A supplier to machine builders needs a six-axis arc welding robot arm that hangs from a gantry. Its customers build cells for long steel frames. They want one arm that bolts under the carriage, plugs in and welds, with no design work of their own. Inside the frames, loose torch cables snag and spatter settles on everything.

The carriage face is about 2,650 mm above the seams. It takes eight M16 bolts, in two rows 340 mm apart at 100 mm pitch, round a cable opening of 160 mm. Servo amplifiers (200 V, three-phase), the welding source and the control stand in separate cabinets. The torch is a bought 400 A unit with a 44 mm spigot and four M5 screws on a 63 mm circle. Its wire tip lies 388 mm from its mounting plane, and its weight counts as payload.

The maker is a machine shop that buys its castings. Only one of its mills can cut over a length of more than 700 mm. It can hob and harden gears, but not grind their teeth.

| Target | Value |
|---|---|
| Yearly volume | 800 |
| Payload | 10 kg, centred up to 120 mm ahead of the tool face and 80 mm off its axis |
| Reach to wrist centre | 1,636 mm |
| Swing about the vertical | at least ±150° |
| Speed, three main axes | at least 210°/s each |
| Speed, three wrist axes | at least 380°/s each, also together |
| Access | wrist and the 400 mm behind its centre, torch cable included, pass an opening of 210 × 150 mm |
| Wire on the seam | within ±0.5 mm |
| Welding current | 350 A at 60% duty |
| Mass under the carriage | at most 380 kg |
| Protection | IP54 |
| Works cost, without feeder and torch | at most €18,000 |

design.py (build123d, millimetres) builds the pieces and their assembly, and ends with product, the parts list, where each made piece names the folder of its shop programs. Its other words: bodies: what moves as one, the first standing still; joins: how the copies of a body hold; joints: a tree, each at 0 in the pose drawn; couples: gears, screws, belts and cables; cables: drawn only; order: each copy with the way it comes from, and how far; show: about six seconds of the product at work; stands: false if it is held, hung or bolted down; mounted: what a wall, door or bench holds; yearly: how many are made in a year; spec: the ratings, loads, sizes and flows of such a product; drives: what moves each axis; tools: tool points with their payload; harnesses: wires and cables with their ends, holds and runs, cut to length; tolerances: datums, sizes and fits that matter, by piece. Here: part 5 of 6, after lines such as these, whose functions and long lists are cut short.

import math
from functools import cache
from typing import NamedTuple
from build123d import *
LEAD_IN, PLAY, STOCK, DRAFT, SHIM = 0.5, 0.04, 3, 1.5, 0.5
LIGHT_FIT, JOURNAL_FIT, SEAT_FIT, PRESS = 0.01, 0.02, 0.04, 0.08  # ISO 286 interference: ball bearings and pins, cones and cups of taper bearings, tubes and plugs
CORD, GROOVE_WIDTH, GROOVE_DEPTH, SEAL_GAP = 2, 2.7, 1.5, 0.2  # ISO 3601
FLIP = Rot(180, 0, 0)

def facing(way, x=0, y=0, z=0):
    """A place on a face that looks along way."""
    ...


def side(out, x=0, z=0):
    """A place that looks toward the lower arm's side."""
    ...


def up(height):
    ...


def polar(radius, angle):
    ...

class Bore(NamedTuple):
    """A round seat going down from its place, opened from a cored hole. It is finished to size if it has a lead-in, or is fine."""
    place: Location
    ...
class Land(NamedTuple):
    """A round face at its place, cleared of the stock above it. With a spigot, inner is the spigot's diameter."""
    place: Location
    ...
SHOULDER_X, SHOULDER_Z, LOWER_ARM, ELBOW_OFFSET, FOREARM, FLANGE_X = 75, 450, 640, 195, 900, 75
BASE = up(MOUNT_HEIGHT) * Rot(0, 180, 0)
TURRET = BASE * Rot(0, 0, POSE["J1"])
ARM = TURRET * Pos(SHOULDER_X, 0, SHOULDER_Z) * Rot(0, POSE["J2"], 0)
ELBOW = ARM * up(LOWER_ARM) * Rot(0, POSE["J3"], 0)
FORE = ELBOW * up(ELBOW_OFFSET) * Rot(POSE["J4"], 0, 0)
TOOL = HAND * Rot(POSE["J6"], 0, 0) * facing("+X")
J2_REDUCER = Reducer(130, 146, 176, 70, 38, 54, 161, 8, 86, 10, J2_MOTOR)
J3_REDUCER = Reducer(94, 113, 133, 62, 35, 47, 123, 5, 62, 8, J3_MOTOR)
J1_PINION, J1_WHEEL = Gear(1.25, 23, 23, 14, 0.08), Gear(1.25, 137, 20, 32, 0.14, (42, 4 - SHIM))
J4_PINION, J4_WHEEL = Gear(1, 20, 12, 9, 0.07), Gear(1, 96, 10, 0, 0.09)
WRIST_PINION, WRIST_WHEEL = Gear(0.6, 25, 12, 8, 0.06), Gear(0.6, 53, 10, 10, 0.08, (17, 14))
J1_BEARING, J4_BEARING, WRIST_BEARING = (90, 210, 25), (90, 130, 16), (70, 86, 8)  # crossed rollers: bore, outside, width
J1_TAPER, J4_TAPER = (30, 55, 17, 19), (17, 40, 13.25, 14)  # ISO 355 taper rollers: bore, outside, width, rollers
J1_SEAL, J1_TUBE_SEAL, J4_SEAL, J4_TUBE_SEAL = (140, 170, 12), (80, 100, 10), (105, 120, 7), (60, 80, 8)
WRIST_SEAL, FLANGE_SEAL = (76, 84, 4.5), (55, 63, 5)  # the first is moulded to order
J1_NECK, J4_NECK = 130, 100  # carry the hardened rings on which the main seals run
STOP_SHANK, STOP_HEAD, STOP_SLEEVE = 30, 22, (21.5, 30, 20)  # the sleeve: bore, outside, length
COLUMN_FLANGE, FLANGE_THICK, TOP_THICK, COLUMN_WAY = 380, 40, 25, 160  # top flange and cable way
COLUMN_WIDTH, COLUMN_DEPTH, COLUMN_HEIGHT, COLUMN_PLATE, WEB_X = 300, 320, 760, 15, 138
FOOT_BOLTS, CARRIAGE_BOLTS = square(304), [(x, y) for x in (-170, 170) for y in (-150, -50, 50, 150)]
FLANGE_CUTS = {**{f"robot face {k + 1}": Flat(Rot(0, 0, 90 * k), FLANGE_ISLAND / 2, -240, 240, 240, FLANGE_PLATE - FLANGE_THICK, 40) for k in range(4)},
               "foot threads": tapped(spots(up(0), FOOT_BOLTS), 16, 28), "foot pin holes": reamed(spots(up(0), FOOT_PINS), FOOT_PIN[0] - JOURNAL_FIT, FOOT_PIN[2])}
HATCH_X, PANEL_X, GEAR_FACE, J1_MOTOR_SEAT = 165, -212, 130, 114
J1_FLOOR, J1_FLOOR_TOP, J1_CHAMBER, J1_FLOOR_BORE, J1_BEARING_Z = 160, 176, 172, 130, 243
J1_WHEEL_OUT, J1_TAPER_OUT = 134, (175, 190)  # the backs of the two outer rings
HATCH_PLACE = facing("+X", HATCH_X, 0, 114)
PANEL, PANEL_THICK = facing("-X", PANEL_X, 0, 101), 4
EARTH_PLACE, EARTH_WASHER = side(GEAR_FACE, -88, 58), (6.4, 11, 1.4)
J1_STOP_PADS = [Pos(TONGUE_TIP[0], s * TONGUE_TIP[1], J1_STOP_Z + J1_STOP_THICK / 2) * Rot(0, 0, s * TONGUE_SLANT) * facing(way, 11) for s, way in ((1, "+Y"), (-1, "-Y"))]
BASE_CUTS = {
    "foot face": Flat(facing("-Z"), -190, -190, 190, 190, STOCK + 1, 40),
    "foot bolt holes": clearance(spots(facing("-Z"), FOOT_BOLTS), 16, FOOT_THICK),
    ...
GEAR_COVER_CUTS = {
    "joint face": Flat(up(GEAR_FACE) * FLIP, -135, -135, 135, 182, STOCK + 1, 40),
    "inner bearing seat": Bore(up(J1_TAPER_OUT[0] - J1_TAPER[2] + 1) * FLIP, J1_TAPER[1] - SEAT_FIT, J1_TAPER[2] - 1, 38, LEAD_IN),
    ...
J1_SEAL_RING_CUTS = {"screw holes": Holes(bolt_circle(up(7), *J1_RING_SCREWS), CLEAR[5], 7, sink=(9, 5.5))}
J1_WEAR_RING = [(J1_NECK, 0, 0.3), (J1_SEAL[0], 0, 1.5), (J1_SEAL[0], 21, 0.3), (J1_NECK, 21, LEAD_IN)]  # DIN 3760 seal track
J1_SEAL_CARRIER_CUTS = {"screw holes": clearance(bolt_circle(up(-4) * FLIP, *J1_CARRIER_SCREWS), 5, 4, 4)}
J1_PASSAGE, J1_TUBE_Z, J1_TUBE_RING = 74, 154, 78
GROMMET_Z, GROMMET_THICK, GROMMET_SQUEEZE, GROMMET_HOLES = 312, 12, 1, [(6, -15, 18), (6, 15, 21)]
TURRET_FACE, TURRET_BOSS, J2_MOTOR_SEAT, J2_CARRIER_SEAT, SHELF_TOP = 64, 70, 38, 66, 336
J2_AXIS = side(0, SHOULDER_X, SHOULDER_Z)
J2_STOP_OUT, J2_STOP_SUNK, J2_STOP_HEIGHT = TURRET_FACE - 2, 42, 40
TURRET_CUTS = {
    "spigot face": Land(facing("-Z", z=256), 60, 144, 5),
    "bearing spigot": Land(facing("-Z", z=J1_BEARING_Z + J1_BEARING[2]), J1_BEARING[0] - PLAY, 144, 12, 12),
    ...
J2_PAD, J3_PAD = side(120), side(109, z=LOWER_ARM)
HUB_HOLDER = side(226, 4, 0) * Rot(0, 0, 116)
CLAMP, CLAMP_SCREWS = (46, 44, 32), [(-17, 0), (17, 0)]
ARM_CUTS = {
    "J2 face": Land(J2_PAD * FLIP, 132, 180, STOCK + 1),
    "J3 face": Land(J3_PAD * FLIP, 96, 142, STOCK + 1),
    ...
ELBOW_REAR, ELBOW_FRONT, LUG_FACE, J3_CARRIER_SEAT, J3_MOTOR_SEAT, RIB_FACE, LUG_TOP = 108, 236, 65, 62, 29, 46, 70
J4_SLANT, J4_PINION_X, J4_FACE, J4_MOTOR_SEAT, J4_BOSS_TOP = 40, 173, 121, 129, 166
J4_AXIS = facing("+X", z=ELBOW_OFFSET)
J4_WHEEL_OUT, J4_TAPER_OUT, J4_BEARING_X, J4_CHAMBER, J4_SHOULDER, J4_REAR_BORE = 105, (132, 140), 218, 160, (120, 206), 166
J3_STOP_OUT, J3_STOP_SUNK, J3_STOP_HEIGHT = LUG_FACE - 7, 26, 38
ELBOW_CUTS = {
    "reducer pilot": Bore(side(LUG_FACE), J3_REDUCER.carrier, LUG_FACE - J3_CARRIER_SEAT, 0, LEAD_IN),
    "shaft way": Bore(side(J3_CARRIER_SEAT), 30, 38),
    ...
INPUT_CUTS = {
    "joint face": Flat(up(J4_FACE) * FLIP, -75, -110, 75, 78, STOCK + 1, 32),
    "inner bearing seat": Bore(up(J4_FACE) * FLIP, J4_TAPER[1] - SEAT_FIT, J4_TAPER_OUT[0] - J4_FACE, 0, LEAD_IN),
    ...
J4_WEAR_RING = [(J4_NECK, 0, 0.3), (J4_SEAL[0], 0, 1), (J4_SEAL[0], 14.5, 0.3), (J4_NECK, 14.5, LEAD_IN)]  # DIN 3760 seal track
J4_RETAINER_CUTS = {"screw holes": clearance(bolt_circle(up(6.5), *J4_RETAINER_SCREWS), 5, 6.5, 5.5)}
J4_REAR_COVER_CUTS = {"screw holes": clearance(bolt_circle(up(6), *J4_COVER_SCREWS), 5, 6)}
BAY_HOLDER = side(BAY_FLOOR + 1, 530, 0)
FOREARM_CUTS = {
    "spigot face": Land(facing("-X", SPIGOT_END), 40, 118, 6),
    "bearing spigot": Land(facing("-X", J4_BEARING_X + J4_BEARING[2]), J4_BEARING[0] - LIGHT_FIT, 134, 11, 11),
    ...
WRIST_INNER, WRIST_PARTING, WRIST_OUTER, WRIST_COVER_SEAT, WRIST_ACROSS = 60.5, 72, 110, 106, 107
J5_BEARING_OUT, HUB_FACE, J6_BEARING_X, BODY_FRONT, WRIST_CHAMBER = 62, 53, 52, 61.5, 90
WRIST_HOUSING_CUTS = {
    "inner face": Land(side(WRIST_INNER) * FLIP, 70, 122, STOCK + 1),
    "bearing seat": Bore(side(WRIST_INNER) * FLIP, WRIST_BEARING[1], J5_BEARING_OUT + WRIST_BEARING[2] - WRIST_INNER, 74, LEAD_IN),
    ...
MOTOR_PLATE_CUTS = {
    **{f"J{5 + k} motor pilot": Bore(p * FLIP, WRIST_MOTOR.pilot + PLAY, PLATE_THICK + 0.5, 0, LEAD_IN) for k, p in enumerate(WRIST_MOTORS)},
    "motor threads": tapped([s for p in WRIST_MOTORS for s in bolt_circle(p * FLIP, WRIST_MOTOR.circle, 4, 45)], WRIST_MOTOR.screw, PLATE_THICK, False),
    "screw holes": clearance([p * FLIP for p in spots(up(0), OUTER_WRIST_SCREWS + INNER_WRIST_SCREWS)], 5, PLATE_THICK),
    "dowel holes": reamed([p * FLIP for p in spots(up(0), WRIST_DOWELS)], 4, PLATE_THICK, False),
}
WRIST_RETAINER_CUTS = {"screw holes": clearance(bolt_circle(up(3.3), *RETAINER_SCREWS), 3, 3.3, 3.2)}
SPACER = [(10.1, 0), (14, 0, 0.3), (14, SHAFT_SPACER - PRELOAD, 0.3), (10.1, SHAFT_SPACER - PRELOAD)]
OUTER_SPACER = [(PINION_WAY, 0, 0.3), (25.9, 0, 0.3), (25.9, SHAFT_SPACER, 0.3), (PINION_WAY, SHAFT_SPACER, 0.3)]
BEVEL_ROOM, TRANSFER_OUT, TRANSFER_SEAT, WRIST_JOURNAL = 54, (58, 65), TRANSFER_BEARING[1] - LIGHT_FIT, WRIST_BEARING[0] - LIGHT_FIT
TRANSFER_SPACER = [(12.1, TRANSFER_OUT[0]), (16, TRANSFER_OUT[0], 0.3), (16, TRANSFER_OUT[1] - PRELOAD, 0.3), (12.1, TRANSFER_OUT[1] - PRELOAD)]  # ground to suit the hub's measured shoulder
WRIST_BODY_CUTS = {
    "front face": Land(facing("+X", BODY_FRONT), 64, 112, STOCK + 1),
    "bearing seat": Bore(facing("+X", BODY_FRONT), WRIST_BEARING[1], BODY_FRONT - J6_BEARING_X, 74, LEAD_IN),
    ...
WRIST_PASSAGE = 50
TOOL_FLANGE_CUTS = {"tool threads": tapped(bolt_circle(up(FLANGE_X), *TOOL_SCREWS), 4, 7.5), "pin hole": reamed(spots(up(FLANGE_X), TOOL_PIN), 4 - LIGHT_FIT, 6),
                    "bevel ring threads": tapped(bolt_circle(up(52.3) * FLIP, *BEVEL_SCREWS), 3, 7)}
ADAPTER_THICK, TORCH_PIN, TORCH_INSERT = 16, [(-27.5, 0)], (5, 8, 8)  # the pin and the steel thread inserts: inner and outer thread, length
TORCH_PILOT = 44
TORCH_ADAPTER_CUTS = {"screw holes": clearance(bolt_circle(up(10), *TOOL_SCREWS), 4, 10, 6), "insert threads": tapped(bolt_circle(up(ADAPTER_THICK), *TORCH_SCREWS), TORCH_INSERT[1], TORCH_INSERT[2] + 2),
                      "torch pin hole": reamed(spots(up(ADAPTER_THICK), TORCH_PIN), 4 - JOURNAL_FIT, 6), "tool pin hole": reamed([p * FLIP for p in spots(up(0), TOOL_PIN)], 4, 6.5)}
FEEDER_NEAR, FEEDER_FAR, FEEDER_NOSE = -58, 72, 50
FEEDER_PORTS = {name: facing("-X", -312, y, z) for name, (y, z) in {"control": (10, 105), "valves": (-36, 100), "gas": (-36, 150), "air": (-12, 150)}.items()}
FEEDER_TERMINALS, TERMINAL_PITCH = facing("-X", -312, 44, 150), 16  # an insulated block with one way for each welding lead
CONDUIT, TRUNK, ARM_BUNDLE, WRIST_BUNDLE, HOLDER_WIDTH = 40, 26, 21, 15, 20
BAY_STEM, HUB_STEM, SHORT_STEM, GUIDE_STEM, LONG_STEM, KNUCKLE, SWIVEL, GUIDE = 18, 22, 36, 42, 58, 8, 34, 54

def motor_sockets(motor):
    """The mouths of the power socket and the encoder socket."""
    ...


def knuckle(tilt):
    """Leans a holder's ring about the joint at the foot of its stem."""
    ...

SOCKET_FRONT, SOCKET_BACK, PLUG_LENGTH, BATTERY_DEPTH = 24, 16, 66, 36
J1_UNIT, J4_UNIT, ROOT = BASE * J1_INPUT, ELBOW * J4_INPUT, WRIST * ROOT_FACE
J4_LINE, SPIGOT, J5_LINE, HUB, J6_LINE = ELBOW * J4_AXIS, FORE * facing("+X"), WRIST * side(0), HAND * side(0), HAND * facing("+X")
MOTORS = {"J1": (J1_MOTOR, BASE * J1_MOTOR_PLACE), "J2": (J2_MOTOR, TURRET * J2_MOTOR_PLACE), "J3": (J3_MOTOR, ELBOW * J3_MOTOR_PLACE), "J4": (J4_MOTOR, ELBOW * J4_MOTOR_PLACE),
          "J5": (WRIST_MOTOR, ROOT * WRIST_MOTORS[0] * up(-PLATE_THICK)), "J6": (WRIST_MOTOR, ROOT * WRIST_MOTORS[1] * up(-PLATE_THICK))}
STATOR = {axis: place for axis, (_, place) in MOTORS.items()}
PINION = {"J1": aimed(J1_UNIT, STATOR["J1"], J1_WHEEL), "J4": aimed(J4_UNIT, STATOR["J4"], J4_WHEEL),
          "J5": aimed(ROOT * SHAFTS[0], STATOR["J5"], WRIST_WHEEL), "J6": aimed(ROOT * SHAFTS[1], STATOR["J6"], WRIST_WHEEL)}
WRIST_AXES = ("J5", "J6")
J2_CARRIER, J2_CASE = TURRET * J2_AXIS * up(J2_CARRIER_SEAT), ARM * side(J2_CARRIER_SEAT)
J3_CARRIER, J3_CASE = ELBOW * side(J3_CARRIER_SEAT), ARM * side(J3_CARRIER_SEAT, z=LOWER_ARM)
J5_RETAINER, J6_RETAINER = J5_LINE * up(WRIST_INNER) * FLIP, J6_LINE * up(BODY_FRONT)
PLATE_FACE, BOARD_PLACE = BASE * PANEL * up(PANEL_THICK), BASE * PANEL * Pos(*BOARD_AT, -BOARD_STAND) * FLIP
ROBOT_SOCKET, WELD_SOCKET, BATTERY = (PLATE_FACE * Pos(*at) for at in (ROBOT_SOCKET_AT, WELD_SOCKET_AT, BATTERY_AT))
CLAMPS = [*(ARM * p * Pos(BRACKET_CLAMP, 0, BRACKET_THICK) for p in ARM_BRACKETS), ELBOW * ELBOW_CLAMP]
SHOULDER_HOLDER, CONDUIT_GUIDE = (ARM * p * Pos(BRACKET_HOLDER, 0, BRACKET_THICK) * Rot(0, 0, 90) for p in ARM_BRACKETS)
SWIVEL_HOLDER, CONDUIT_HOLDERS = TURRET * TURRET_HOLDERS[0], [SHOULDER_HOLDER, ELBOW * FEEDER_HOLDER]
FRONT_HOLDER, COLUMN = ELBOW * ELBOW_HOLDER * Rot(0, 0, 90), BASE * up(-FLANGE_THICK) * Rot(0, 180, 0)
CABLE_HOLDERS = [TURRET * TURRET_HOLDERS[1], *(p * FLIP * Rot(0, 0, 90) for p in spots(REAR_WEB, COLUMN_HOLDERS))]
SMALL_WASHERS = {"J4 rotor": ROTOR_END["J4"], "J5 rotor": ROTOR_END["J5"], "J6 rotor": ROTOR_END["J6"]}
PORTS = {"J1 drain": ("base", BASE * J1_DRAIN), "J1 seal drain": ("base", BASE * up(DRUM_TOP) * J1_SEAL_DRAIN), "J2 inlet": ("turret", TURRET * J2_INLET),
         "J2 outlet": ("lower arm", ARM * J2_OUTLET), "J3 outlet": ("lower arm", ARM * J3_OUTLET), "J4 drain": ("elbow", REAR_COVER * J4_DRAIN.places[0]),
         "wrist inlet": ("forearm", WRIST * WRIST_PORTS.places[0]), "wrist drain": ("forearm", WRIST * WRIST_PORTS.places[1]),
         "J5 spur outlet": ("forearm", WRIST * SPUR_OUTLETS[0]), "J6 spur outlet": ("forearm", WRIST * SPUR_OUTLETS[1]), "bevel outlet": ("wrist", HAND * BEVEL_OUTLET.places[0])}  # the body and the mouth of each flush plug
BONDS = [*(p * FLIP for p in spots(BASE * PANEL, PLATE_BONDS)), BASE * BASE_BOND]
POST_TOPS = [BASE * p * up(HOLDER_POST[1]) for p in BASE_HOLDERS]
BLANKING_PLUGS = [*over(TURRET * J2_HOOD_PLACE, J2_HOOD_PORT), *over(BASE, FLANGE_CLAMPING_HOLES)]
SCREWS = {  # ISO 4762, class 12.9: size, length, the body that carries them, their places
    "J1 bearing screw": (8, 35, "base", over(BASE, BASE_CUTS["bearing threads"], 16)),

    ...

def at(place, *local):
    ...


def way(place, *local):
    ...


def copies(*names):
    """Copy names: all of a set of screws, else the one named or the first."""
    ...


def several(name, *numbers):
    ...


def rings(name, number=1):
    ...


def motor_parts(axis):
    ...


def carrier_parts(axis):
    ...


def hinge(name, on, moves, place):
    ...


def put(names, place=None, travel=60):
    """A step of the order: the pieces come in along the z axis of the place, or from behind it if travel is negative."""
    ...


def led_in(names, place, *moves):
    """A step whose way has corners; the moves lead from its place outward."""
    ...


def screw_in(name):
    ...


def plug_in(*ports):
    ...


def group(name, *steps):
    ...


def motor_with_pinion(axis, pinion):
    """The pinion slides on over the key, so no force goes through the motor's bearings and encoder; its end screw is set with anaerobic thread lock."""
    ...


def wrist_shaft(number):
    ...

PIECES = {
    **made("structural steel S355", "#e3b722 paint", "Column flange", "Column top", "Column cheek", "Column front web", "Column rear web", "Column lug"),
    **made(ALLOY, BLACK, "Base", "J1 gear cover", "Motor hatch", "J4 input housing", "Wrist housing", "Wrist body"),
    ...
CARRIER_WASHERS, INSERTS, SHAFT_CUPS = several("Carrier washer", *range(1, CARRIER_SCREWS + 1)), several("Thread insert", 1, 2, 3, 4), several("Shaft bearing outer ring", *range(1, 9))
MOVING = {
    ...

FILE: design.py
    "elbow": ["Elbow housing", "J3 motor cover", *motor_parts("J3")[:3], *carrier_parts("J3"), *motor_parts("J4")[:3], "J4 bearing outer ring", "J4 retainer", "J4 shaft seal", "J4 rear cover", "J4 O-ring", "J4 tube seal",
              "J4 input housing", "J4 bearing cap", "J4 dowel", "J4 diamond pin", *several("J4 pinion bearing outer ring", 1, 2), "Feeder bracket", "Wire feeder", "Valve block", "Cable clamp-3", "Conduit holder-2",
              "Long conduit holder", "J3 stop pin", "Stop buffer-2", *several("Grease plug", 3, 4), "Carrier diamond pin-2", *CARRIER_WASHERS],
    "forearm": ["Forearm", "Forearm cover", *several("Forearm plug", 1, 2, 3), "Wrist cable holder", "J4 bearing inner ring", "J4 hypoid ring", "J4 cable tube", "Wrist motor plate", "Wrist dowel", "Wrist diamond pin", *motor_parts("J5")[:3], *motor_parts("J6")[:3], "Wrist housing",
                "Wrist cover", *SHAFT_CUPS, *several("Outer spacer", 1, 2), *several("Ring nut", 1, 2), "J4 wear ring", "J4 ring shim", "J4 tube O-ring", "Wrist bearing outer ring-1", "Wrist retainer-1", "Wrist shaft seal-1"],
    "wrist": ["Wrist body", "J5 hub", "J5 hypoid ring", "J5 ring shim", "Wrist bearing inner ring-1", *several("Transfer bearing outer ring", 1, 2), "Wrist bearing outer ring-2", "Wrist retainer-2", "Wrist shaft seal-2", "Flange tube seal"],
    "flange": ["Tool flange", "J6 bevel ring", "Bevel ring shim", "J6 cable tube", "Wrist bearing inner ring-2", "Tool pin", "Torch adapter", "Torch pin", *INSERTS, "Torch mount", "Torch neck"],
    "J1 pinion": ["J1 hypoid pinion", "J1 wheel", *several("J1 pinion bearing inner ring", 1, 2), "J1 shim", "J1 lock nut"],
    "J1 rotor": ["J1 motor rotor", "J1 motor pinion", "J1 pinion washer"],
    "J2 rotor": ["J2 motor rotor", "J2 reducer input"],
    "J3 rotor": ["J3 motor rotor", "J3 reducer input"],
    "J4 pinion": ["J4 wheel with hypoid pinion", *several("J4 pinion bearing inner ring", 1, 2), "J4 shim", "J4 lock nut"],
    "J4 rotor": ["J4 motor rotor", "J4 motor pinion"],
    **{f"{axis} pinion": [f"{axis} hypoid pinion", f"Wrist wheel-{k}", f"Wheel key-{k}", f"Wheel lock nut-{k}", f"Bearing spacer-{k}", f"Wrist shim-{k}", *several("Shaft bearing inner ring", *range(4 * k - 3, 4 * k + 1))]
       for k, axis in enumerate(WRIST_AXES, 1)},
    **{f"{axis} rotor": [f"Wrist motor rotor-{k}", f"Wrist motor pinion-{k}"] for k, axis in enumerate(WRIST_AXES, 1)},
    "J6 transfer": ["J6 bevel pinion", "J6 hypoid ring", "Transfer spacer", "Transfer washer", *several("Transfer shim", 1, 2), *several("Transfer bearing inner ring", 1, 2)],
}
BODIES = {body: copies(*names, *(name for name, screw in SCREWS.items() if screw[2] == body), *(f"Flush plug-{k}" for k, (owner, _) in enumerate(PORTS.values(), 1) if owner == body),
                       *(f"End {part}-{k}" for k, owner in enumerate(SMALL_WASHERS, 1) if owner == body for part in ("washer", "screw"))) for body, names in MOVING.items()}
COLUMN_WALLS = ["Column front web", "Column rear web", "Column cheek-1", "Column cheek-2"]
WELDS = [*((wall, end) for wall in COLUMN_WALLS for end in ("Column flange", "Column top")), *((web, cheek) for web in COLUMN_WALLS[:2] for cheek in COLUMN_WALLS[2:]), ("Column lug", "Column rear web")]  # MAG fillets
PRESSED = [("J1 shaft seal", "J1 seal ring"), ("J1 tube seal", "J1 seal carrier"), ("J4 shaft seal", "J4 retainer"), ("J4 tube seal", "J4 rear cover"), ("Flange tube seal", "Wrist body"),
           ("J1 bearing cap", "J1 gear cover"), ("J4 bearing cap", "J4 input housing"), ("Tool pin", "Tool flange"), ("J1 cable tube", "J1 hypoid ring"), ("J4 cable tube", "J4 hypoid ring"), ("J6 cable tube", "J6 bevel ring"),
           *((f"{joint} {pin}", host) for joint, host in (("Foot", "Column flange"), ("J1", "Base"), ("J4", "Elbow housing"), ("Wrist", "Wrist housing")) for pin in ("dowel", "diamond pin")),
           ("Turret diamond pin", "J1 bearing inner ring"), ("Carrier diamond pin-1", "Turret"), ("Carrier diamond pin-2", "Elbow housing"), ("Torch pin", "Torch adapter"),
           ("J2 stop pin", "Turret"), ("J3 stop pin", "Elbow housing"), ("Stop buffer-1", "J2 stop pin"), ("Stop buffer-2", "J3 stop pin"),
           ("J1 tube liner", "J1 cable tube"), ("J1 grommet", "Turret"), ("J1 needle bearing", "Base"), ("J1 wear ring", "Turret"), ("J4 wear ring", "Forearm"), ("J1 wheel", "J1 hypoid pinion"),
           *((f"{piece}-{k}", host.format(k)) for k in (1, 2) for piece, host in (("Wrist shaft seal", "Wrist retainer-{}"), ("Core plug", "Lower arm"),
             ("J1 pinion bearing outer ring", "J1 gear cover"), ("J4 pinion bearing outer ring", "J4 input housing"), ("Transfer bearing outer ring", "J5 hub"),
             ("J1 pinion bearing inner ring", "J1 hypoid pinion"), ("J4 pinion bearing inner ring", "J4 wheel with hypoid pinion"))),
           *((ring, "Wrist housing") for ring in SHAFT_CUPS), ("Blanking plug", "J2 motor cover"), *((plug, "Column flange") for plug in several("Blanking plug", 2, 3, 4, 5))]
ORDER = [
    group("column", put("Column flange"), put(COLUMN_WALLS[:2], BASE, -60), put("Column cheek-1", BASE * side(0)), put("Column cheek-2", BASE * side(0), -60), put("Column top", BASE, -60), put("Column lug", BASE * PANEL),
          led_in(several("Cable holder", 2, 3), BASE, (110, 0, 0), (0, 0, -480)), put(["Foot dowel", "Foot diamond pin", *several("Blanking plug", 2, 3, 4, 5)], BASE)),
    group("J1 ring gear", put("J1 hypoid ring"), put("J1 cable tube", BASE, 120), put("J1 tube O-ring", BASE), put("J1 ring shim", BASE), put(rings("J1 bearing"), BASE), put("Turret diamond pin", BASE), screw_in("J1 gear screw")),
    group("J4 ring gear", put("J4 hypoid ring"), put("J4 cable tube", J4_LINE, 140), put("J4 tube O-ring", J4_LINE), put("J4 ring shim", J4_LINE)),
    put("Base"), put("J1 needle bearing", J1_UNIT), put("J1 snap ring", J1_UNIT), *plug_in("J1 drain"), put("@J1 ring gear", BASE, 160), screw_in("J1 bearing screw"),
    group("J1 seal ring", put("J1 seal ring"), put("J1 shaft seal", BASE), put("J1 upper O-ring", BASE, -30), *plug_in("J1 seal drain")), put("@J1 seal ring", BASE), screw_in("J1 seal ring screw"),
    group("J1 stop", put("J1 stop"), *(put(f"J1 buffer-{k}", BASE * pad, 6) for k, pad in enumerate(J1_STOP_PADS, 1))), put("@J1 stop", BASE), screw_in("J1 stop screw"),
    group("turret", put("Turret"), put("J1 wear ring", TURRET, -60), put(["J2 stop pin", "Carrier diamond pin-1"], J2_CARRIER), put("Stop buffer-1", J2_CARRIER), *plug_in("J2 inlet"),
          put("Eye bolt", TURRET), put(["Swivel conduit holder", "Cable holder"], TURRET)),
    put("@turret", BASE, 100), screw_in("Turret screw"),
    group("J1 seal carrier", put("J1 seal carrier"), put("J1 tube seal", BASE), put("J1 lower O-ring", BASE, 30)), put("@J1 seal carrier", BASE, -190), screw_in("J1 seal carrier screw"), put("J1 tube liner", BASE, -260),
    motor_with_pinion("J1", "J1 motor pinion"), led_in("@J1 motor", BASE, (0, 60, 0), (0, 0, -190)), put("J1 motor screw", J1_UNIT, -280),
    put(several("Key hole plug", 1, 2, 3, 4), J1_UNIT, -20), put(several("Holder post", 1, 2), BASE, -190), put(several("Long cable holder", 1, 2), BASE, -190),
    group("J1 pinion", put("J1 hypoid pinion"), put("J1 wheel", J1_UNIT, 100), put("J1 shim", J1_UNIT, 70)),
    group("J1 input", put("J1 gear cover"), put(rings("J1 pinion bearing"), J1_UNIT, -60), put("@J1 pinion", J1_UNIT, -100), put(rings("J1 pinion bearing", 2), J1_UNIT), put("J1 lock nut", J1_UNIT),
          put("J1 bearing cap", J1_UNIT), put(several("Grease plug", 1, 2), J1_UNIT)),
    put(["J1 dowel", "J1 diamond pin"], J1_UNIT), put("@J1 input", J1_UNIT, 140), screw_in("J1 cover screw"),
    *(group(f"{axis} reducer", put([f"{axis} reducer case", *carrier_parts(axis)]), put(f"{axis} O-ring", J2_CASE, 30)) for axis in ("J2", "J3")),
    motor_with_pinion("J2", "J2 reducer input"), motor_with_pinion("J3", "J3 reducer input"),
    group("lower arm", put("Lower arm"), put(several("Core plug", 1, 2), J2_CASE, -40), put("@J2 reducer", J2_CASE, -80), screw_in("J2 case screw"),
          put("@J3 reducer", J3_CASE, -80), screw_in("J3 case screw"), *plug_in("J2 outlet", "J3 outlet"), put(several("Hose bracket", 1, 2), J2_CASE), screw_in("Hose bracket screw"),
          put(["Conduit holder-1", "Conduit guide", "Hub cable holder"], J2_CASE)),
    put("@lower arm", J2_CASE), screw_in("J2 carrier screw"), put("@J2 motor", J2_CASE, -150), screw_in("J2 motor screw"),
    motor_with_pinion("J4", "J4 motor pinion"),
    group("J4 pinion", put("J4 wheel with hypoid pinion"), put("J4 shim", J4_UNIT)),
    group("forearm", put("Forearm"), put("J4 wear ring", J4_LINE, -40), put("Forearm plug-1", FORE, 20), put("Forearm plug-2", FORE, -20), put("Forearm plug-3", HUB, 20)),
    group("J4 input", put("J4 input housing"), put(rings("J4 pinion bearing"), J4_UNIT, -40), put("@J4 pinion", J4_UNIT, -60), put(rings("J4 pinion bearing", 2), J4_UNIT),
          put("J4 lock nut", J4_UNIT), put("J4 bearing cap", J4_UNIT), put("@J4 motor", J4_UNIT, 90), screw_in("J4 motor screw")),
    group("J4 retainer", put("J4 retainer"), put("J4 shaft seal", J4_LINE)),
    group("J4 rear cover", put("J4 rear cover"), put("J4 tube seal", J4_LINE), put("J4 O-ring", J4_LINE, 30), *plug_in("J4 drain")),
    group("elbow", put("Elbow housing"), put(rings("J4 bearing"), J4_LINE), put("@J4 retainer", J4_LINE), screw_in("J4 retainer screw"), put("Grease plug-3", J4_LINE), put("@forearm", J4_LINE),
          put("@J4 ring gear", J4_LINE, -130), screw_in("J4 ring screw"), put("@J4 rear cover", J4_LINE, -40), screw_in("J4 cover screw"),
          put(["J4 dowel", "J4 diamond pin"], J4_UNIT), put("@J4 input", J4_UNIT, 100), screw_in("J4 input screw"), put(["J3 stop pin", "Grease plug-4", "Carrier diamond pin-2"], J3_CASE),
          put("Stop buffer-2", J3_CASE), screw_in("Top pad screw"), put("Wrist cable holder", HUB, 100)),
    put("@elbow", J3_CASE, -60), put(CARRIER_WASHERS, J3_CASE, -40), screw_in("J3 carrier screw"), put("@J3 motor", J3_CASE, -180), screw_in("J3 motor screw"),
    group("J5 retainer", put("Wrist retainer-1"), put("Wrist shaft seal-1", J5_RETAINER)),
    group("J6 retainer", put("Wrist retainer-2"), put("Wrist shaft seal-2", J6_RETAINER)),
    group("flange", put("Tool flange"), put(rings("Wrist bearing", 2), TOOL, -60), put("Bevel ring shim", TOOL, -60), put("J6 bevel ring", TOOL, -60), screw_in("Bevel ring screw"),
          put("J6 cable tube", TOOL, -30), put("Tool pin", TOOL)),
    group("hand", put("Wrist body"), *plug_in("bevel outlet"), put("Flange tube seal", TOOL), put("@flange", TOOL, 70), put("@J6 retainer", TOOL), screw_in("J6 retainer screw")),
    group("hub", put("J5 hub"), put(rings("Transfer bearing"), HUB, -30), put("Transfer shim-1", HUB, -30), put("J6 bevel pinion", HUB, -50), put("Transfer spacer", HUB), put(rings("Transfer bearing", 2), HUB)),
    motor_with_pinion("J5", "Wrist motor pinion-1"), motor_with_pinion("J6", "Wrist motor pinion-2"),
    group("wrist motors", put("Wrist motor plate"), put("@J5 motor", ROOT, -50), put("@J6 motor", ROOT, -50), screw_in("Wrist motor screw")),
    group("wrist", put("Wrist housing"), put(rings("Wrist bearing"), HUB, -60), put("@J5 retainer", HUB, -60), screw_in("J5 retainer screw"), put("@hub", HUB, -80), put("@hand", HUB, -60),
          put("J5 ring shim", HUB), put("J5 hypoid ring", HUB), screw_in("J5 hub screw"), put("Transfer shim-2", HUB), put("J6 hypoid ring", HUB), put("Transfer washer", HUB), screw_in("Transfer screw"),
          *wrist_shaft(1), *wrist_shaft(2), put(several("Ring nut", 1, 2), ROOT, -40),
          put(several("Wrist wheel", 1, 2), ROOT, -40), put(several("Wheel lock nut", 1, 2), ROOT, -20), *plug_in("wrist inlet", "wrist drain", "J5 spur outlet", "J6 spur outlet"), put(["Wrist dowel", "Wrist diamond pin"], ROOT, -30), put("@wrist motors", ROOT, -40),
          put("Wrist cover", HUB), screw_in("Wrist cover screw")),
    put("@wrist", ROOT, 150), put(several("Wrist screw", 1, 2), ROOT, -45), put(several("Wrist screw", 3, 4), ROOT, 45),
    # The robot harness now lies in the open holders, and the clamps close on it.
    put(several("Cable clamp", 1, 2), J2_CASE), screw_in("Arm clamp screw"), put("Cable clamp-3", J4_LINE), screw_in("Elbow clamp screw"), put("Long conduit holder", J4_LINE),
    group("connector plate", put("Connector plate"), put(["Robot socket", "Robot plug"], PLATE_FACE), put(["Welding socket", "Welding plug"], PLATE_FACE), put("Battery box", PLATE_FACE), screw_in("Socket screw"),
          put(several("Board spacer", 1, 2, 3, 4), BOARD_PLACE), put("Encoder board", BOARD_PLACE), screw_in("Board screw"), put(several("Bonding lock washer", 1, 2), BOARD_PLACE), put(several("Bonding screw", 1, 2), BOARD_PLACE)),
    group("feeder bracket", put("Feeder bracket"), put(["Valve block", "Conduit holder-2"], ELBOW, -60), screw_in("Valve screw"), put("Wire feeder", ELBOW), screw_in("Feeder screw")),
    put("@feeder bracket", ELBOW, 250), screw_in("Feeder bracket screw"),
    # The crimped contacts of both harnesses are clipped into the sockets before the plate goes on.
    put("@connector plate", PLATE_FACE), screw_in("Connector plate screw"), put("Bonding lock washer-3", BASE, -190), put("Base bonding screw", BASE, -190), led_in("J1 grommet", TURRET, (0, 0, 15), (0, 140, 0)),
    put("Motor hatch", BASE * HATCH_PLACE), screw_in("Hatch screw"), put("J2 motor cover", J2_CASE, -200), screw_in("J2 cover screw"), put("Blanking plug", BLANKING_PLUGS[0], 20),
    put("J3 motor cover", J3_CASE, -180), screw_in("J3 cover screw"), put("Forearm cover", HUB), screw_in("Forearm cover screw"),
    put("@column", BASE, -60), *(led_in(f"Foot {part}-{k}", BASE, (0, 0, lift), (x / 2, y / 8, 0)) for part, lift in (("washer", 6), ("bolt", 52)) for k, (x, y, _) in enumerate(FOOT_BOLTS, 1)),
    put("Earth lock washer", J1_UNIT), screw_in("Earth screw"),
    group("adapter", put("Torch adapter"), put([*INSERTS, "Torch pin"], TOOL, 20)), put("@adapter", TOOL), screw_in("Adapter screw"), put(["Torch mount", "Torch neck"], TOOL), screw_in("Torch screw"),
]


# ================================================================ wiring
def end(copy, by, place, **more):
    return {"on": copy, "by": by, "at": at(place), "out": way(place), "row": way(place, 1, 0, 0), **more}


def held(copy, place, height, along=(1, 0, 0), **more):
    return {"by": copy, "at": at(place, 0, 0, height), "along": way(place, *along), **more}


def breakout(frame, point, along):
    return {"at": at(frame, *point), "along": way(frame, *along)}


def led(frame, *points):
    return [at(frame, *point) for point in points]


def covered(cover, *via, **more):
    return {"via": list(via), "cover": cover, **more}


def on_board(number):
    return {"board": "Encoder board-1", "ref": f"J{number}", "keyed": "numbered tags"}


def motor_ends(axis):
    (motor, place), (_, brake, encoder, _) = MOTORS[axis], motor_parts(axis)
    power, signal = (place * socket for socket in motor_sockets(motor))
    more = {"J1": {"exit": way(BASE, 0, 0, -1), "row": way(place)}, "J4": {"exit": way(ELBOW, 0, -1, 0)}}.get(axis, {"keyed": "numbered tags"})
    return {f"{axis} power": end(encoder if motor.sockets == "rear" else brake, FEEDS[axis][2], power, **more), f"{axis} signal": end(encoder, "M8 6", signal, **more)}


def motor_cores(number, axis):
    """Net, contact in the robot socket, pin at the motor, colour and amps."""
    _, amps, plug = FEEDS[axis]
    power = [(f"{axis}_U", "brown", amps), (f"{axis}_V", "black", amps), (f"{axis}_W", "grey", amps), ("PE", "green-yellow", 0), (f"{axis}_BRAKE+", "red", 0.5), (f"{axis}_BRAKE-", "blue", 0.5)]
    return [[net, str(6 * number - 6 + k), POWER_PINS[plug][k - 1], *rest] for k, (net, *rest) in enumerate(power, 1)]


def motor_cables(number, axis):
    signal = [("+5V", "red", 0.15), ("GND", "black", 0.15), (f"SD{number}_A", "green", 0.02), (f"SD{number}_B", "yellow", 0.02), ("VBACKUP", "orange", 0.001), ("SCREEN", "grey", 0)]
    return [{"kind": f"6x{FEEDS[axis][0]} PTFE robot cable 600 V", "from": "power" if axis == "J1" else "jackets", "to": f"{axis} power", "cores": motor_cores(number, axis)},
            {"kind": "3x2x0.14 screened twisted pair PTFE robot cable", "from": f"{axis} board", "to": f"{axis} signal", "cores": [[net, str(k), str(k), *rest] for k, (net, *rest) in enumerate(signal, 1)]}]


def bared(cores, mm2, start, strip):
    """A cable's cores where they run through J1 without their jacket, loose in a greased sleeve, so that each twists by itself."""
    return [[net, f"{start}.{contact}", f"{strip}.{contact}", f"{mm2} mm2 flex PTFE 600 V {colour}", amps] for net, contact, _, colour, amps in cores]


def jacket_end(holder, height):
    return {"by": "strip", "body": "turret", **breakout(holder, (HOLDER_WIDTH, 0, height), (-1, 0, 0))}


def contacts(socket, place, columns, count, pitch):
    pins = {str(k + 1): at(place, pitch * (k % columns - (columns - 1) / 2), pitch * (k // columns - (count / columns - 1) / 2), 0) for k in range(count)}
    return end(f"{socket} socket-1", "ferrule", place, pins=pins)


def ready_made(kind, d, start, finish, **more):
    return {"kind": kind, "d": d, "from": start, "to": finish, **more}


def bond(number, *leaves):
    place, screw = BONDS[number - 1], copies("Bonding screw", "Base bonding screw")[number - 1]
    return {"on": screw, "by": "ring M5", "at": at(place), "out": way(BASE, *leaves), "row": way(place)}


def gantry_end(y):
    return {"by": "open", "at": at(BASE, -40, y, -GANTRY_END), "out": way(BASE)}


# Section of each motor's cable, the amps of its rated torque (0.6 N m/A at 5000 rpm, 0.5 or less at 6000), and its sealed power plug.
FEEDS = {"J1": (1.5, 8, "M12 power 6"), "J2": (2.5, 13.3, "M23 6"), "J3": (1, 5.3, "M12 power 6"), "J4": (0.5, 2.6, "M12 power 6"), "J5": (0.5, 1.7, "push-pull 6"), "J6": (0.5, 1.7, "push-pull 6")}
# The pins of U, V, W, earth and the brake. Earth takes the leading contact: the third of a six-pole M23, the sixth of an M-coded M12 (IEC 61076-2-111).
POWER_PINS = {"M23 6": "126345", "M12 power 6": "123645", "push-pull 6": "123456"}
GANTRY_END = FLANGE_THICK + COLUMN_HEIGHT + TOP_THICK
POWER_BACK, SIGNAL_BACK = (ROBOT_SOCKET * Pos(x, 0, -SOCKET_BACK) * FLIP for x in (12, -16))
WELD_BACK = WELD_SOCKET * up(-SOCKET_BACK) * FLIP
SIGNALS = ["+5V", "GND", *(f"SD{k}_{line}" for k in range(1, 7) for line in "AB"), "SCREEN"]
DIN_47100 = ["white", "brown", "green", "yellow", "grey", "pink", "blue", "red", "black", "violet", "grey-pink", "red-blue", "white-green", "brown-green", "white-yellow"]
FEEDER_LINES = [("FEED+", 4), ("FEED-", 4), ("TACHO+", 0.05), ("TACHO-", 0.05), ("GAS", 0.25), ("AIR", 0.25), ("VALVES_0V", 0.5), ("COLLISION_1", 0.05), ("COLLISION_2", 0.05), ("ARC_SENSE", 0.01)]
FEEDER_CORES = [[net, str(k), str(k), colour, amps] for k, ((net, amps), colour) in enumerate(zip(FEEDER_LINES, DIN_47100), 1)]
HARNESSES = [
    {"name": "Robot harness", "after": "Wrist screw-3",
     "ends": {"power": contacts("Robot", POWER_BACK, 6, 36, 4), "jackets": jacket_end(CABLE_HOLDERS[0], SHORT_STEM), **{f"{axis} board": on_board(k) for k, axis in enumerate(MOTORS, 1)},
              **{name: plug for axis in MOTORS for name, plug in motor_ends(axis).items()}},
     "holds": {"base": held("Long cable holder-1", POST_TOPS[0], LONG_STEM), "turret": held("Cable holder-1", CABLE_HOLDERS[0], SHORT_STEM),
               **{name: held(f"Cable clamp-{k + 1}", CLAMPS[k], CLAMP[2] / 2, (0, 1, 0), after=f"Cable clamp-{k + 1}") for k, name in enumerate(("shoulder", "arm", "elbow"))},
               "hub": held("Hub cable holder-1", ARM * HUB_HOLDER, HUB_STEM), "bay": held("Wrist cable holder-1", FORE * BAY_HOLDER, BAY_STEM),
               "J1": breakout(BASE, (-28, -14, 32), (1, 0.5, -0.3)), "J2": breakout(TURRET, (-54, 4, 424), (1, 0, 0.8)), "J3": breakout(ELBOW, (120, 4, 2), (-1, 0, -0.2)), "J4": breakout(ELBOW, (228, 60, 52), (0, 1, -0.2))},
     "runs": [["power", 170, "base"], *([f"{axis} board", 170, "base"] for axis in MOTORS),
              ["base", 70, "J1"], ["J1", 245, *led(BASE, (40, 8, 24), (120, 2, 42), (152, 2, 56)), "J1 power"], ["J1", 245, *led(BASE, (40, 30, 24), (120, 37, 44)), "J1 signal"],
              covered("sleeve", "base", 515, *led(BASE, (-36, -28, 64), (-6, -18, 115)), *led(TURRET, (*GROMMET_HOLES[0][:2], 290), (*GROMMET_HOLES[0][:2], 330), (-12, -16, 376), (-52, -20, 392)), "jackets"), ["jackets", HOLDER_WIDTH, "turret"],
              ["turret", 270, *led(TURRET, (-185, -28, 385), (-180, -26, 425), (-110, -20, 418)), "J2"], ["J2", 88, "J2 power"], ["J2", 125, "J2 signal"],
              covered("sleeve", "turret", 620, *led(TURRET, (-200, -50, 385), (-205, -120, 385), (-130, -165, 358), (-20, -195, 340), (50, -235, 346), (82, -250, 390)), "hub"),
              covered("sleeve", "hub", 240, "shoulder"), covered("sleeve", "shoulder", 326, "arm"),
              covered("sleeve", "arm", 640, *led(ELBOW, (-86, -228, 0), (0, -215, 28), (120, -185, 24), (196, -130, 48)), "elbow"),
              ["elbow", 165, *led(ELBOW, (196, 8, 46)), "J3"], ["J3", 90, *led(ELBOW, (72, 8, -8)), "J3 power"], ["J3", 125, *led(ELBOW, (66, 20, 8)), "J3 signal"],
              ["elbow", 115, "J4"], ["J4", 65, "J4 power"], ["J4", 85, "J4 signal"],
              covered("sleeve", "elbow", 715, *led(ELBOW, (190, 12, 62), (120, 12, 62), (72, 6, 112), (68, 0, 158), (110, 0, 176)), *led(FORE, (240, -11, -16), (420, -12, -22), (490, -30, 0)), "bay"),
              *(["bay", 72, f"{axis} {plug}"] for axis in WRIST_AXES for plug in ("power", "signal"))],
     "wires": [wire for k, axis in enumerate(MOTORS, 1) if axis != "J1" for wire in bared(motor_cores(k, axis), FEEDS[axis][0], "power", "jackets")],
     "cables": [cable for k, axis in enumerate(MOTORS, 1) for cable in motor_cables(k, axis)]},
    {"name": "Encoder link", "after": "Board screw-1",
     "ends": {"socket": contacts("Robot", SIGNAL_BACK, 3, 15, 3), "board": on_board(7)},
     "runs": [["socket", 150, *led(BASE, (-156, -55, 95), (-134, -22, 88), (-156, 12, 73)), "board"]],
     "cables": [{"kind": "8x2x0.14 screened twisted pair cable", "from": "socket", "to": "board", "cores": [[net, str(k), str(k), colour, 0.9 if k < 3 else 0.02] for k, (net, colour) in enumerate(zip(SIGNALS, DIN_47100), 1)]}]},
    {"name": "Battery lead", "after": "Board screw-1",
     "ends": {"box": end("Battery box-1", "lead", BATTERY * Pos(-20, 0, -BATTERY_DEPTH) * FLIP), "board": on_board(8)},
     "runs": [covered("twisted", "box", 90, *led(BASE, (-152, 42, 76)), "board")],
     "wires": [["BAT+", "box.1", "board.1", "AWG24 red", 0.01], ["GND", "box.2", "board.2", "AWG24 black", 0.01]]},
    {"name": "Socket earth", "after": "Bonding screw-1",
     "ends": {"shell": end("Robot socket-1", "ferrule", ROBOT_SOCKET * Pos(-28, 12, -SOCKET_BACK) * FLIP), "plate": bond(1, 0, -1, 0)},
     "runs": [["shell", 75, *led(BASE, (-178, -56, 70), (-192, -72, 59)), "plate"]], "wires": [["PE", "shell.1", "plate.1", "2.5 mm2 flex green-yellow"]]},
    {"name": "Plate earth", "after": "Base bonding screw-1",
     "ends": {"plate": bond(2, 0, 0, -1), "base": bond(3, -1, 0, 0)},
     "runs": [["plate", 165, *led(BASE, (-188, -28, 124), (-168, -4, 150), (-146, 22, 152), (-122, 6, 152)), "base"]], "wires": [["PE", "plate.1", "base.1", "6 mm2 flex green-yellow"]]},
    {"name": "Welding package", "after": "Feeder bracket screw-1",
     "ends": {"current": contacts("Welding", WELD_BACK * Pos(0, -6), 3, 3, 11.5), "lines": contacts("Welding", WELD_BACK * Pos(0, 13), 5, 10, 3), "jacket": jacket_end(SWIVEL_HOLDER * knuckle(SWIVEL), LONG_STEM),
              **{f"{gas} nipple": end("Welding socket-1", "fitting", WELD_BACK * Pos(x, 8)) for gas, x in (("gas", -13), ("air", 13))},
              "terminals": end("Wire feeder-1", "ferrule", ELBOW * FEEDER_TERMINALS, pitch=TERMINAL_PITCH),
              "control": end("Wire feeder-1", "M17 10", ELBOW * FEEDER_PORTS["control"]), **{gas: end("Valve block-1", "fitting", ELBOW * facing("+Y", x, 40, 58)) for gas, x in (("gas", -215), ("air", -185))}},
     "holds": {"base": held("Long cable holder-2", POST_TOPS[1], LONG_STEM), "elbow": held("Long conduit holder-1", FRONT_HOLDER, LONG_STEM),
               **{name: held(f"Conduit holder-{k + 1}", CONDUIT_HOLDERS[k], SHORT_STEM) for k, name in enumerate(("shoulder", "feeder"))},
               "turret": held("Swivel conduit holder-1", SWIVEL_HOLDER * knuckle(SWIVEL), LONG_STEM)},
     "runs": [*([name, length, "base"] for name, length in (("current", 172), ("lines", 176), ("gas nipple", 175), ("air nipple", 185))),
              covered("sleeve", "base", 500, *led(BASE, (-30, 28, 58), (10, 16, 110)), *led(TURRET, (*GROMMET_HOLES[1][:2], 290), (*GROMMET_HOLES[1][:2], 328), (-14, 17, 362), (-55, 20, 368)), "jacket"), ["jacket", HOLDER_WIDTH, "turret"],
              covered("conduit 30", "turret", 1030, *led(TURRET, (-200, 0, 470), (-226, -50, 586), (-227, -85, 697), (-237, -110, 790), (-258, -165, 845), (-235, -235, 810)),
                      *led(ARM, (-335, -275, 180), (-265, -292, 112), (-185, -294, 122)), "shoulder"),
              covered("conduit 30", "shoulder", 1215, *led(CONDUIT_GUIDE, (60, 0, GUIDE_STEM), (-20, 0, GUIDE_STEM)), *led(ARM, (-156, -252, 640)), *led(ELBOW, (-68, -250, 146), (39, -245, 176), (138, -230, 164), (216, -190, 120), (255, -125, 56)), "elbow"),
              covered("conduit 30", "elbow", 730, *led(ELBOW, (278, 30, 10), (325, 125, -10), (290, 220, 0), (160, 245, 15), (20, 200, 30)), "feeder"),
              covered("sleeve", "feeder", 665, *led(ELBOW, (-260, 110, 20), (-400, 70, 10), (-480, 40, 80), (-420, 36, 150)), "terminals"),
              ["feeder", 515, *led(ELBOW, (-260, 120, 36), (-400, 70, 36), (-440, 10, 80)), "control"],
              ["feeder", 200, "gas"], ["feeder", 180, "air"]],
     # Each welding lead is three thin cores, crimped together into one contact.
     "wires": [*(["WELD+", f"current.{k}", f"terminals.{k}", "10 mm2 flex PTFE black", 30] for k in (1, 2, 3) * 3), *bared(FEEDER_CORES, 0.5, "lines", "jacket")],
     "cables": [ready_made("red PU robot gas hose", 6, "gas nipple", "gas"), ready_made("blue PU robot air hose", 6, "air nipple", "air"),
                {"kind": "10x0.5 PTFE robot cable", "from": "jacket", "to": "control", "cores": FEEDER_CORES}]},
    {"name": "Valve lead", "after": "Feeder screw-1",
     "ends": {"feeder": end("Wire feeder-1", "M8 3", ELBOW * FEEDER_PORTS["valves"]), "valves": end("Valve block-1", "M8 3", ELBOW * facing("-X", -240, -10, 56))},
     "runs": [["feeder", 245, *led(ELBOW, (-385, -36, 70), (-360, -24, 10), (-310, -14, 30)), "valves"]],
     "wires": [[net, f"feeder.{k}", f"valves.{k}", f"0.5 mm2 {colour}", amps] for k, ((net, amps), colour) in enumerate(zip(FEEDER_LINES[4:7], ("green", "orange", "white")), 1)]},
    *({"name": f"{gas.title()} hose", "after": "Feeder screw-1",
       "ends": {"valve": end("Valve block-1", "fitting", ELBOW * facing("-X", -240, y, 56)), "feeder": end("Wire feeder-1", "fitting", ELBOW * FEEDER_PORTS[gas])},
       "runs": [["valve", length, *led(ELBOW, (-320, y, 20), (reach + 30, 0, 20), (reach, -10, 85), (reach + 45, -20, 145)), "feeder"]], "cables": [ready_made(f"{colour} PU {gas} hose", 6, "valve", "feeder")]}
      for gas, colour, y, reach, length in (("gas", "yellow", 10, -440, 440), ("air", "red", 28, -415, 390))),

    *({"name": f"Torch {gas} hose", "after": "Feeder bracket screw-1",
       "ends": {"outlet": end("Wire feeder-1", "fitting", ELBOW * Pos(x, -46, 164)), "inlet": end("Wire feeder-1", "fitting", ELBOW * Pos(inlet, 0, ELBOW_OFFSET + 19))},
       "runs": [["outlet", 200, *led(ELBOW, (x + 4, -48, 225), ((x + inlet) / 2, -26, 262)), "inlet"]], "cables": [ready_made(f"blue PU {gas} hose", 8, "outlet", "inlet")]}
      for gas, x, inlet in (("gas", -10, 24), ("air", 8, 40))),
    # The torch's own cable, listed by what lies in its jacket. The bunches are crimped into a hollow brass power pin at each end, and the pin in the torch swivels.
    {"name": "Torch cable",
     "ends": {"feeder": end("Wire feeder-1", "fitting", J4_LINE * up(FEEDER_NOSE)), "torch": end("Torch mount-1", "fitting", TOOL * up(FLANGE_X + ADAPTER_THICK + 70) * FLIP)},
     "runs": [covered("sleeve", "feeder", 1060, *led(FORE, (110, 0, 0), (240, 0, 0), (450, 6, 6), (660, 0, -34), (735, 0, -58), (790, 0, -60), (848, 0, -46), (892, 0, -8)), "torch")],
     "cables": [*[ready_made("torsion-rated robot cable 10 mm2 for welding", 6, "feeder", "torch", amps=34)] * 8, ready_made("PA robot hose with the wire liner, for gas and purge air", 6, "feeder", "torch"),
                ready_made("2x0.25 robot cable of the collision switch", 4, "feeder", "torch", amps=0.05)]},
    *({"name": name, "ends": {"plug": end(f"{unit} socket-1", "heavy-duty", socket * up(SOCKET_FRONT + PLUG_LENGTH), drawn=f"{unit} plug-1", amps=amps), "gantry": gantry_end(y)},
       "holds": {"column": held(f"Cable holder-{k + 2}", CABLE_HOLDERS[k + 1], SHORT_STEM)},
       "runs": [["plug", 1090, *led(BASE, *loop), *led(BASE, (-190, y, -70), (-140, y, -140), (-92, y, -250)), "column"], ["column", 395, "gantry"]], "cables": [ready_made(kind, 25, "plug", "gantry", amps=amps)]}
      for k, (name, unit, socket, kind, amps, y, loop) in enumerate((
          ("Robot cable", "Robot", ROBOT_SOCKET, "robot connection cable", FEEDS["J2"][1], -45, [(-385, -55, 132), (-415, -100, 165), (-365, -135, 175), (-285, -130, 130), (-236, -95, 40)]),
          ("Welding supply", "Welding", WELD_SOCKET, "welding supply cable with gas and air", 270, -15, [(-385, 2, 145), (-412, -45, 185), (-355, -95, 195), (-285, -98, 150), (-245, -70, 45)])))),
    {"name": "Earth lead", "after": "Earth screw-1",
     "ends": {"base": {"on": "Earth screw-1", "by": "ring M6", "at": at(BASE * EARTH_PLACE), "out": way(BASE), "row": way(BASE * EARTH_PLACE)}, "gantry": gantry_end(45)},
     "runs": [{"via": ["base", 1585, *led(BASE, (-88, -138, 110), *((-138 + x, -146 - k, 146 + z) for k in range(12) for x, z in [polar(48, 45 * k)]), (-214, -140, 140), (-228, -120, 40), (-206, -75, -50), (-140, -68, -112), (-80, -20, -200), (-50, 45, -450)), "gantry"],
               "dressed": True}],
     "wires": [["PE", "base.1", "gantry.1", "6 mm2 green-yellow"]]},
]


# ================================================================ tolerances
def banded(cut):
    """What the drawing asks of a seat, a spigot or a pattern of holes."""
    if isinstance(cut, Land):
        return [journal(cut.inner, cut.spigot / 2, "js7", cut.place) | {"position": 0.1}]
    places, fit = ([cut.place], True) if isinstance(cut, Bore) else (cut.places, cut.kind == "reamed")
    size, position = next(band for largest, band in FITS.items() if cut.d <= largest)
    band = {"size": size, "position": position, "ra": 1.6} if fit else {"position": 0.2}
    return [{"at": at(place, 0, 0, -cut.depth / 2), "d": cut.d, **band} for place in places]


def journal(d, z, size, place=up(0), ra=1.6):
    return {"at": at(place, 0, 0, z), "d": d, "size": size, "ra": ra}


def drawing(face, *features):
    """A piece's drawing: the face that it seats on, the round that locates it, and what is held to them."""
    return {"general": "ISO 2768-mK", "datums": [at(face), features[0]["at"]], "features": list(features)}


def bands(cuts, *titles):
    return [feature for title in titles for feature in banded(cuts[title])]


def toleranced(cuts, face, *titles, more=()):
    return drawing(face, *bands(cuts, *titles), *more)


def level(place, *local):
    """A face that sets how deep a lapped pair meshes; the shims take up what is left."""
    return {"at": at(place, *local), "place": 0.05}


def centred(cuts, *titles):
    """The pilots of a motor and its reducer, which run true to each other."""
    return [banded(cuts[title])[0] | {"size": "JS7" if cuts[title].d > 100 else "H7", "position": 0.045} for title in titles]


def ring_groove(d, z):
    return journal(d - 2 * GROOVE_DEPTH, z + GROOVE_WIDTH / 2, "h9")


def gear_drawing(gear, band):
    return drawing(Pos(-gear.bore / 2 - 1.2, 0), journal(gear.bore, gear.width / 2, band, ra=0.8))


def ground_length(profile):
    (bore, z0, *_), (d, z1, *_) = profile[0], profile[2]
    middle = (bore + d) / 4
    return drawing(Pos(middle, 0, z0), journal(d, (z0 + z1) / 2, "h9"), {"at": [middle, 0, z1], "place": 0.004})


FITS = {6: ("H7", 0.04), 12: ("H7", 0.06), 100: ("H7", 0.05), 250: ("JS8", 0.1)}  # by diameter: reamed, bored and milled seats; the last are drawn in the middle of H8
RUNS_TRUE = {"position": 0.05}  # a seal seat, to its pilot
TOLERANCES = {
    "Column flange": toleranced(FLANGE_CUTS, Pos(0, 150), "foot pin holes", "foot threads"),
    "Base": toleranced(BASE_CUTS, Pos(0, 150), "bearing seat", "seal carrier bore", "needle seat", "motor pilot", "foot pin holes", "gear cover dowels", "bearing threads", "seal ring threads", "gear cover threads",
                       more=[level(up(J1_BEARING_Z), 0, 96, 0)]),
    "J1 gear cover": toleranced(GEAR_COVER_CUTS, Pos(0, 110, GEAR_FACE), "outer bearing seat", "inner bearing seat", "dowel holes", "screw holes"),
    "Turret": drawing(J2_AXIS * Pos(0, 58, J2_CARRIER_SEAT), *centred(TURRET_CUTS, "reducer pilot", "motor pilot"),
                      *bands(TURRET_CUTS, "bearing spigot", "wear ring seat", "J1 pin hole", "reducer pin hole", "stop socket", "J1 threads", "reducer screw holes")),
    "Lower arm": toleranced(ARM_CUTS, J2_PAD * Pos(*polar(80, 11)), "J2 pilot", "J3 pilot", "J2 seal bore", "J3 seal bore", "J2 threads", "J3 threads"),
    "Elbow housing": drawing(side(J3_CARRIER_SEAT, 42), *centred(ELBOW_CUTS, "reducer pilot", "J3 motor pilot"), level(J4_AXIS, 0, 62.5, J4_BEARING_X),
                             *bands(ELBOW_CUTS, "bearing seat", "rear bore", "reducer pin hole", "stop socket", "input dowels", "retainer threads", "input threads")),
    "J4 input housing": toleranced(INPUT_CUTS, Pos(40, 0, J4_FACE), "inner bearing seat", "outer bearing seat", "motor pilot", "dowel holes", "screw holes"),
    "Forearm": toleranced(FOREARM_CUTS, Pos(J4_BEARING_X + J4_BEARING[2], 0, 47), "bearing spigot", "wear ring seat", "ring gear threads",
                          more=[hole | {"position": 0.1} for hole in banded(FOREARM_CUTS["wrist dowels"])]),
    "Wrist housing": toleranced(WRIST_HOUSING_CUTS, side(WRIST_INNER, 47), "bearing seat", "J5 bearing bore", "J6 bearing bore", "root dowels", "retainer threads", "cover threads", "root threads",
                                more=[level(side(J5_BEARING_OUT + WRIST_BEARING[2]), 42, 0, 0)]),
    "Wrist motor plate": toleranced(MOTOR_PLATE_CUTS, Pos(0, -100), "J5 motor pilot", "J6 motor pilot", "dowel holes"),
    "Wrist retainer": toleranced(WRIST_RETAINER_CUTS | {"seal seat": Bore(up(6.5), WRIST_SEAL[1], 5)}, Pos(47, 0), "seal seat", "screw holes"),
    "Wrist body": toleranced(WRIST_BODY_CUTS, Pos(BODY_FRONT, 0, 47), "bearing seat", "bevel room", "seal seat", "retainer threads", "hub threads",
                             more=[level(facing("+X", J6_BEARING_X), 42, 0, 0), level(side(HUB_FACE), 34, 0, 0)]),
    "J5 hub": drawing(Pos(34, 0, HUB_FACE), journal(WRIST_JOURNAL, 66, "js6"), journal(WRIST_SEAL[0], 57, "h8", ra=0.4), journal(BEVEL_ROOM - PLAY, 52, "js7"), journal(40 - PLAY, 71, "js7"),
                      *(journal(TRANSFER_SEAT, z, "JS6") for z in (54, 69))),
    "Tool flange": drawing(Pos(36.2, 0, 60), journal(WRIST_JOURNAL, 56, "js6"), journal(WRIST_SEAL[0], 66, "h8", ra=0.4), journal(FLANGE_SEAL[0] - PLAY, 47, "js7"), journal(WRIST_PASSAGE, 60, "H8"),
                           *banded(TOOL_FLANGE_CUTS["pin hole"])),
    "Torch adapter": drawing(Pos(0, 36), journal(WRIST_PASSAGE - PLAY, -1.2, "js8"), journal(TORCH_PILOT, 12, "H8"), *banded(TORCH_ADAPTER_CUTS["torch pin hole"]), *banded(TORCH_ADAPTER_CUTS["tool pin hole"])),
    **{f"{axis} wear ring": drawing(Pos(neck / 2 + 1.2, 0, profile[-1][1]), journal(neck, 7, "H6", ra=0.8), journal(profile[1][0], 7, "h8", ra=0.4))
       for axis, neck, profile in (("J1", J1_NECK, J1_WEAR_RING), ("J4", J4_NECK, J4_WEAR_RING))},
    "Bearing spacer": ground_length(SPACER), "Outer spacer": ground_length(OUTER_SPACER), "Transfer spacer": ground_length(TRANSFER_SPACER),
    "J1 cable tube": drawing(Pos(42, 0, 96), journal(J1_TUBE_SEAL[0] + PRESS, 86, "js6", ra=0.8), journal(J1_TUBE_SEAL[0], 14, "h8", ra=0.4), journal(J1_PASSAGE, 50, "JS8")),
    "J4 cable tube": drawing(Pos(31.3, 0, 121), journal(J4_TUBE_SEAL[0] + PRESS, 111, "js6", ra=0.8), journal(J4_TUBE_SEAL[0], 13, "h8", ra=0.4)),
    "J6 cable tube": drawing(Pos(26.3, 0, 42), journal(FLANGE_SEAL[0] + PRESS, 28, "js6", ra=0.4)),
    "J1 tube liner": drawing(Pos(38.3, 0), journal(J1_PASSAGE + PRESS, 48, "js9")),
    "J1 bearing cap": drawing(Pos(28.3, 0), journal(J1_TAPER[1] + SEAT_FIT, -2, "js7")), "J4 bearing cap": drawing(Pos(22, 0), journal(J4_TAPER[1] + SEAT_FIT, -2, "js7")),
    "J1 seal ring": drawing(Pos(112, 0), journal(J1_BEARING[1] - SEAL_GAP, -1, "js8"), journal(J1_SEAL[1], 6, "H8") | RUNS_TRUE, ring_groove(J1_BEARING[1], -4.5), *bands(J1_SEAL_RING_CUTS, "screw holes")),
    "J1 seal carrier": drawing(Pos(0, 72), journal(J1_FLOOR_BORE - SEAL_GAP, 2.5, "js8"), journal(J1_TUBE_SEAL[1], 6, "H8") | RUNS_TRUE, ring_groove(J1_FLOOR_BORE, 5), *bands(J1_SEAL_CARRIER_CUTS, "screw holes")),
    "J4 rear cover": drawing(Pos(90, 0), journal(J4_REAR_BORE - SEAL_GAP, -1, "js8"), journal(J4_TUBE_SEAL[1], -2, "H8") | RUNS_TRUE, ring_groove(J4_REAR_BORE, -5), *bands(J4_REAR_COVER_CUTS, "screw holes")),
    "J4 retainer": drawing(Pos(72, 0), journal(J4_BEARING[1] - PLAY, -0.8, "js8"), journal(J4_SEAL[1], 7, "H8") | RUNS_TRUE, *bands(J4_RETAINER_CUTS, "screw holes")),
    **{f"{axis} motor pinion": gear_drawing(gear, "H6") for axis, gear in (("J1", J1_PINION), ("J4", J4_PINION), ("Wrist", WRIST_PINION))},
    "J1 wheel": gear_drawing(J1_WHEEL, "JS6"), "Wrist wheel": gear_drawing(WRIST_WHEEL, "JS6"),
    **{f"{axis} stop pin": drawing(Pos(10, 0, -sunk), journal(STOP_SHANK + SEAT_FIT, -sunk / 2, "js7", Pos((STOP_SHANK + SEAT_FIT) / 2, 0))) for axis, sunk in (("J2", J2_STOP_SUNK), ("J3", J3_STOP_SUNK))},
}

APPROACH = [(17.5, -26.5, 34, 50, 17.5, 135, 1), (-82.5, -40, 43, -35, 7, -135, 1.4), (-76, -25, 25, -20, 0, -120, 0.6)]
WELD_PATH = [(-58.5, -29, 29.5, -15, -0.5, -90), (-37, -25.5, 27.5, -10, -2, -60), (-16.5, -15.5, 18.5, -5, -2.5, -30), (0, 0, 0, 0, 0, 0)]

product = {
    "name": "Gantry-hung six-axis arc welding robot arm",
    "yearly": 800,
    "pieces": PIECES,
    "bodies": BODIES,
    "joins": [*([*copies(*pair), "weld"] for pair in WELDS), *([*copies(*pair), "press"] for pair in PRESSED), *([pad, "J1 stop-1", "glue"] for pad in several("J1 buffer", 1, 2))],
    "joints": [hinge("J1", "base", "turret", BASE * up(J1_BEARING_Z + J1_BEARING[2] / 2)), hinge("J2", "turret", "lower arm", J2_CASE * up(J2_REDUCER.length / 2) * FLIP),
               hinge("J3", "lower arm", "elbow", J3_CASE * up(J3_REDUCER.length / 2) * FLIP), hinge("J4", "elbow", "forearm", J4_LINE * up(J4_BEARING_X + J4_BEARING[2] / 2)),
               hinge("J5", "forearm", "wrist", J5_LINE * up(J5_BEARING_OUT + WRIST_BEARING[2] / 2) * FLIP), hinge("J6", "wrist", "flange", J6_LINE * up(J6_BEARING_X + WRIST_BEARING[2] / 2)),
               hinge("J6 transfer", "wrist", "J6 transfer", HUB * up(J5_BEARING_OUT)),
               *(hinge(f"{axis} pinion", on, f"{axis} pinion", PINION[axis] * up(z)) for axis, on, z in (("J1", "base", J1_TAPER_OUT[0]), ("J4", "elbow", J4_TAPER_OUT[0]), ("J5", "forearm", 48), ("J6", "forearm", 48))),
               *(hinge(f"{axis} rotor", on, f"{axis} rotor", STATOR[axis]) for axis, on in zip(STATOR, ("base", "turret", "elbow", "elbow", "forearm", "forearm")))],
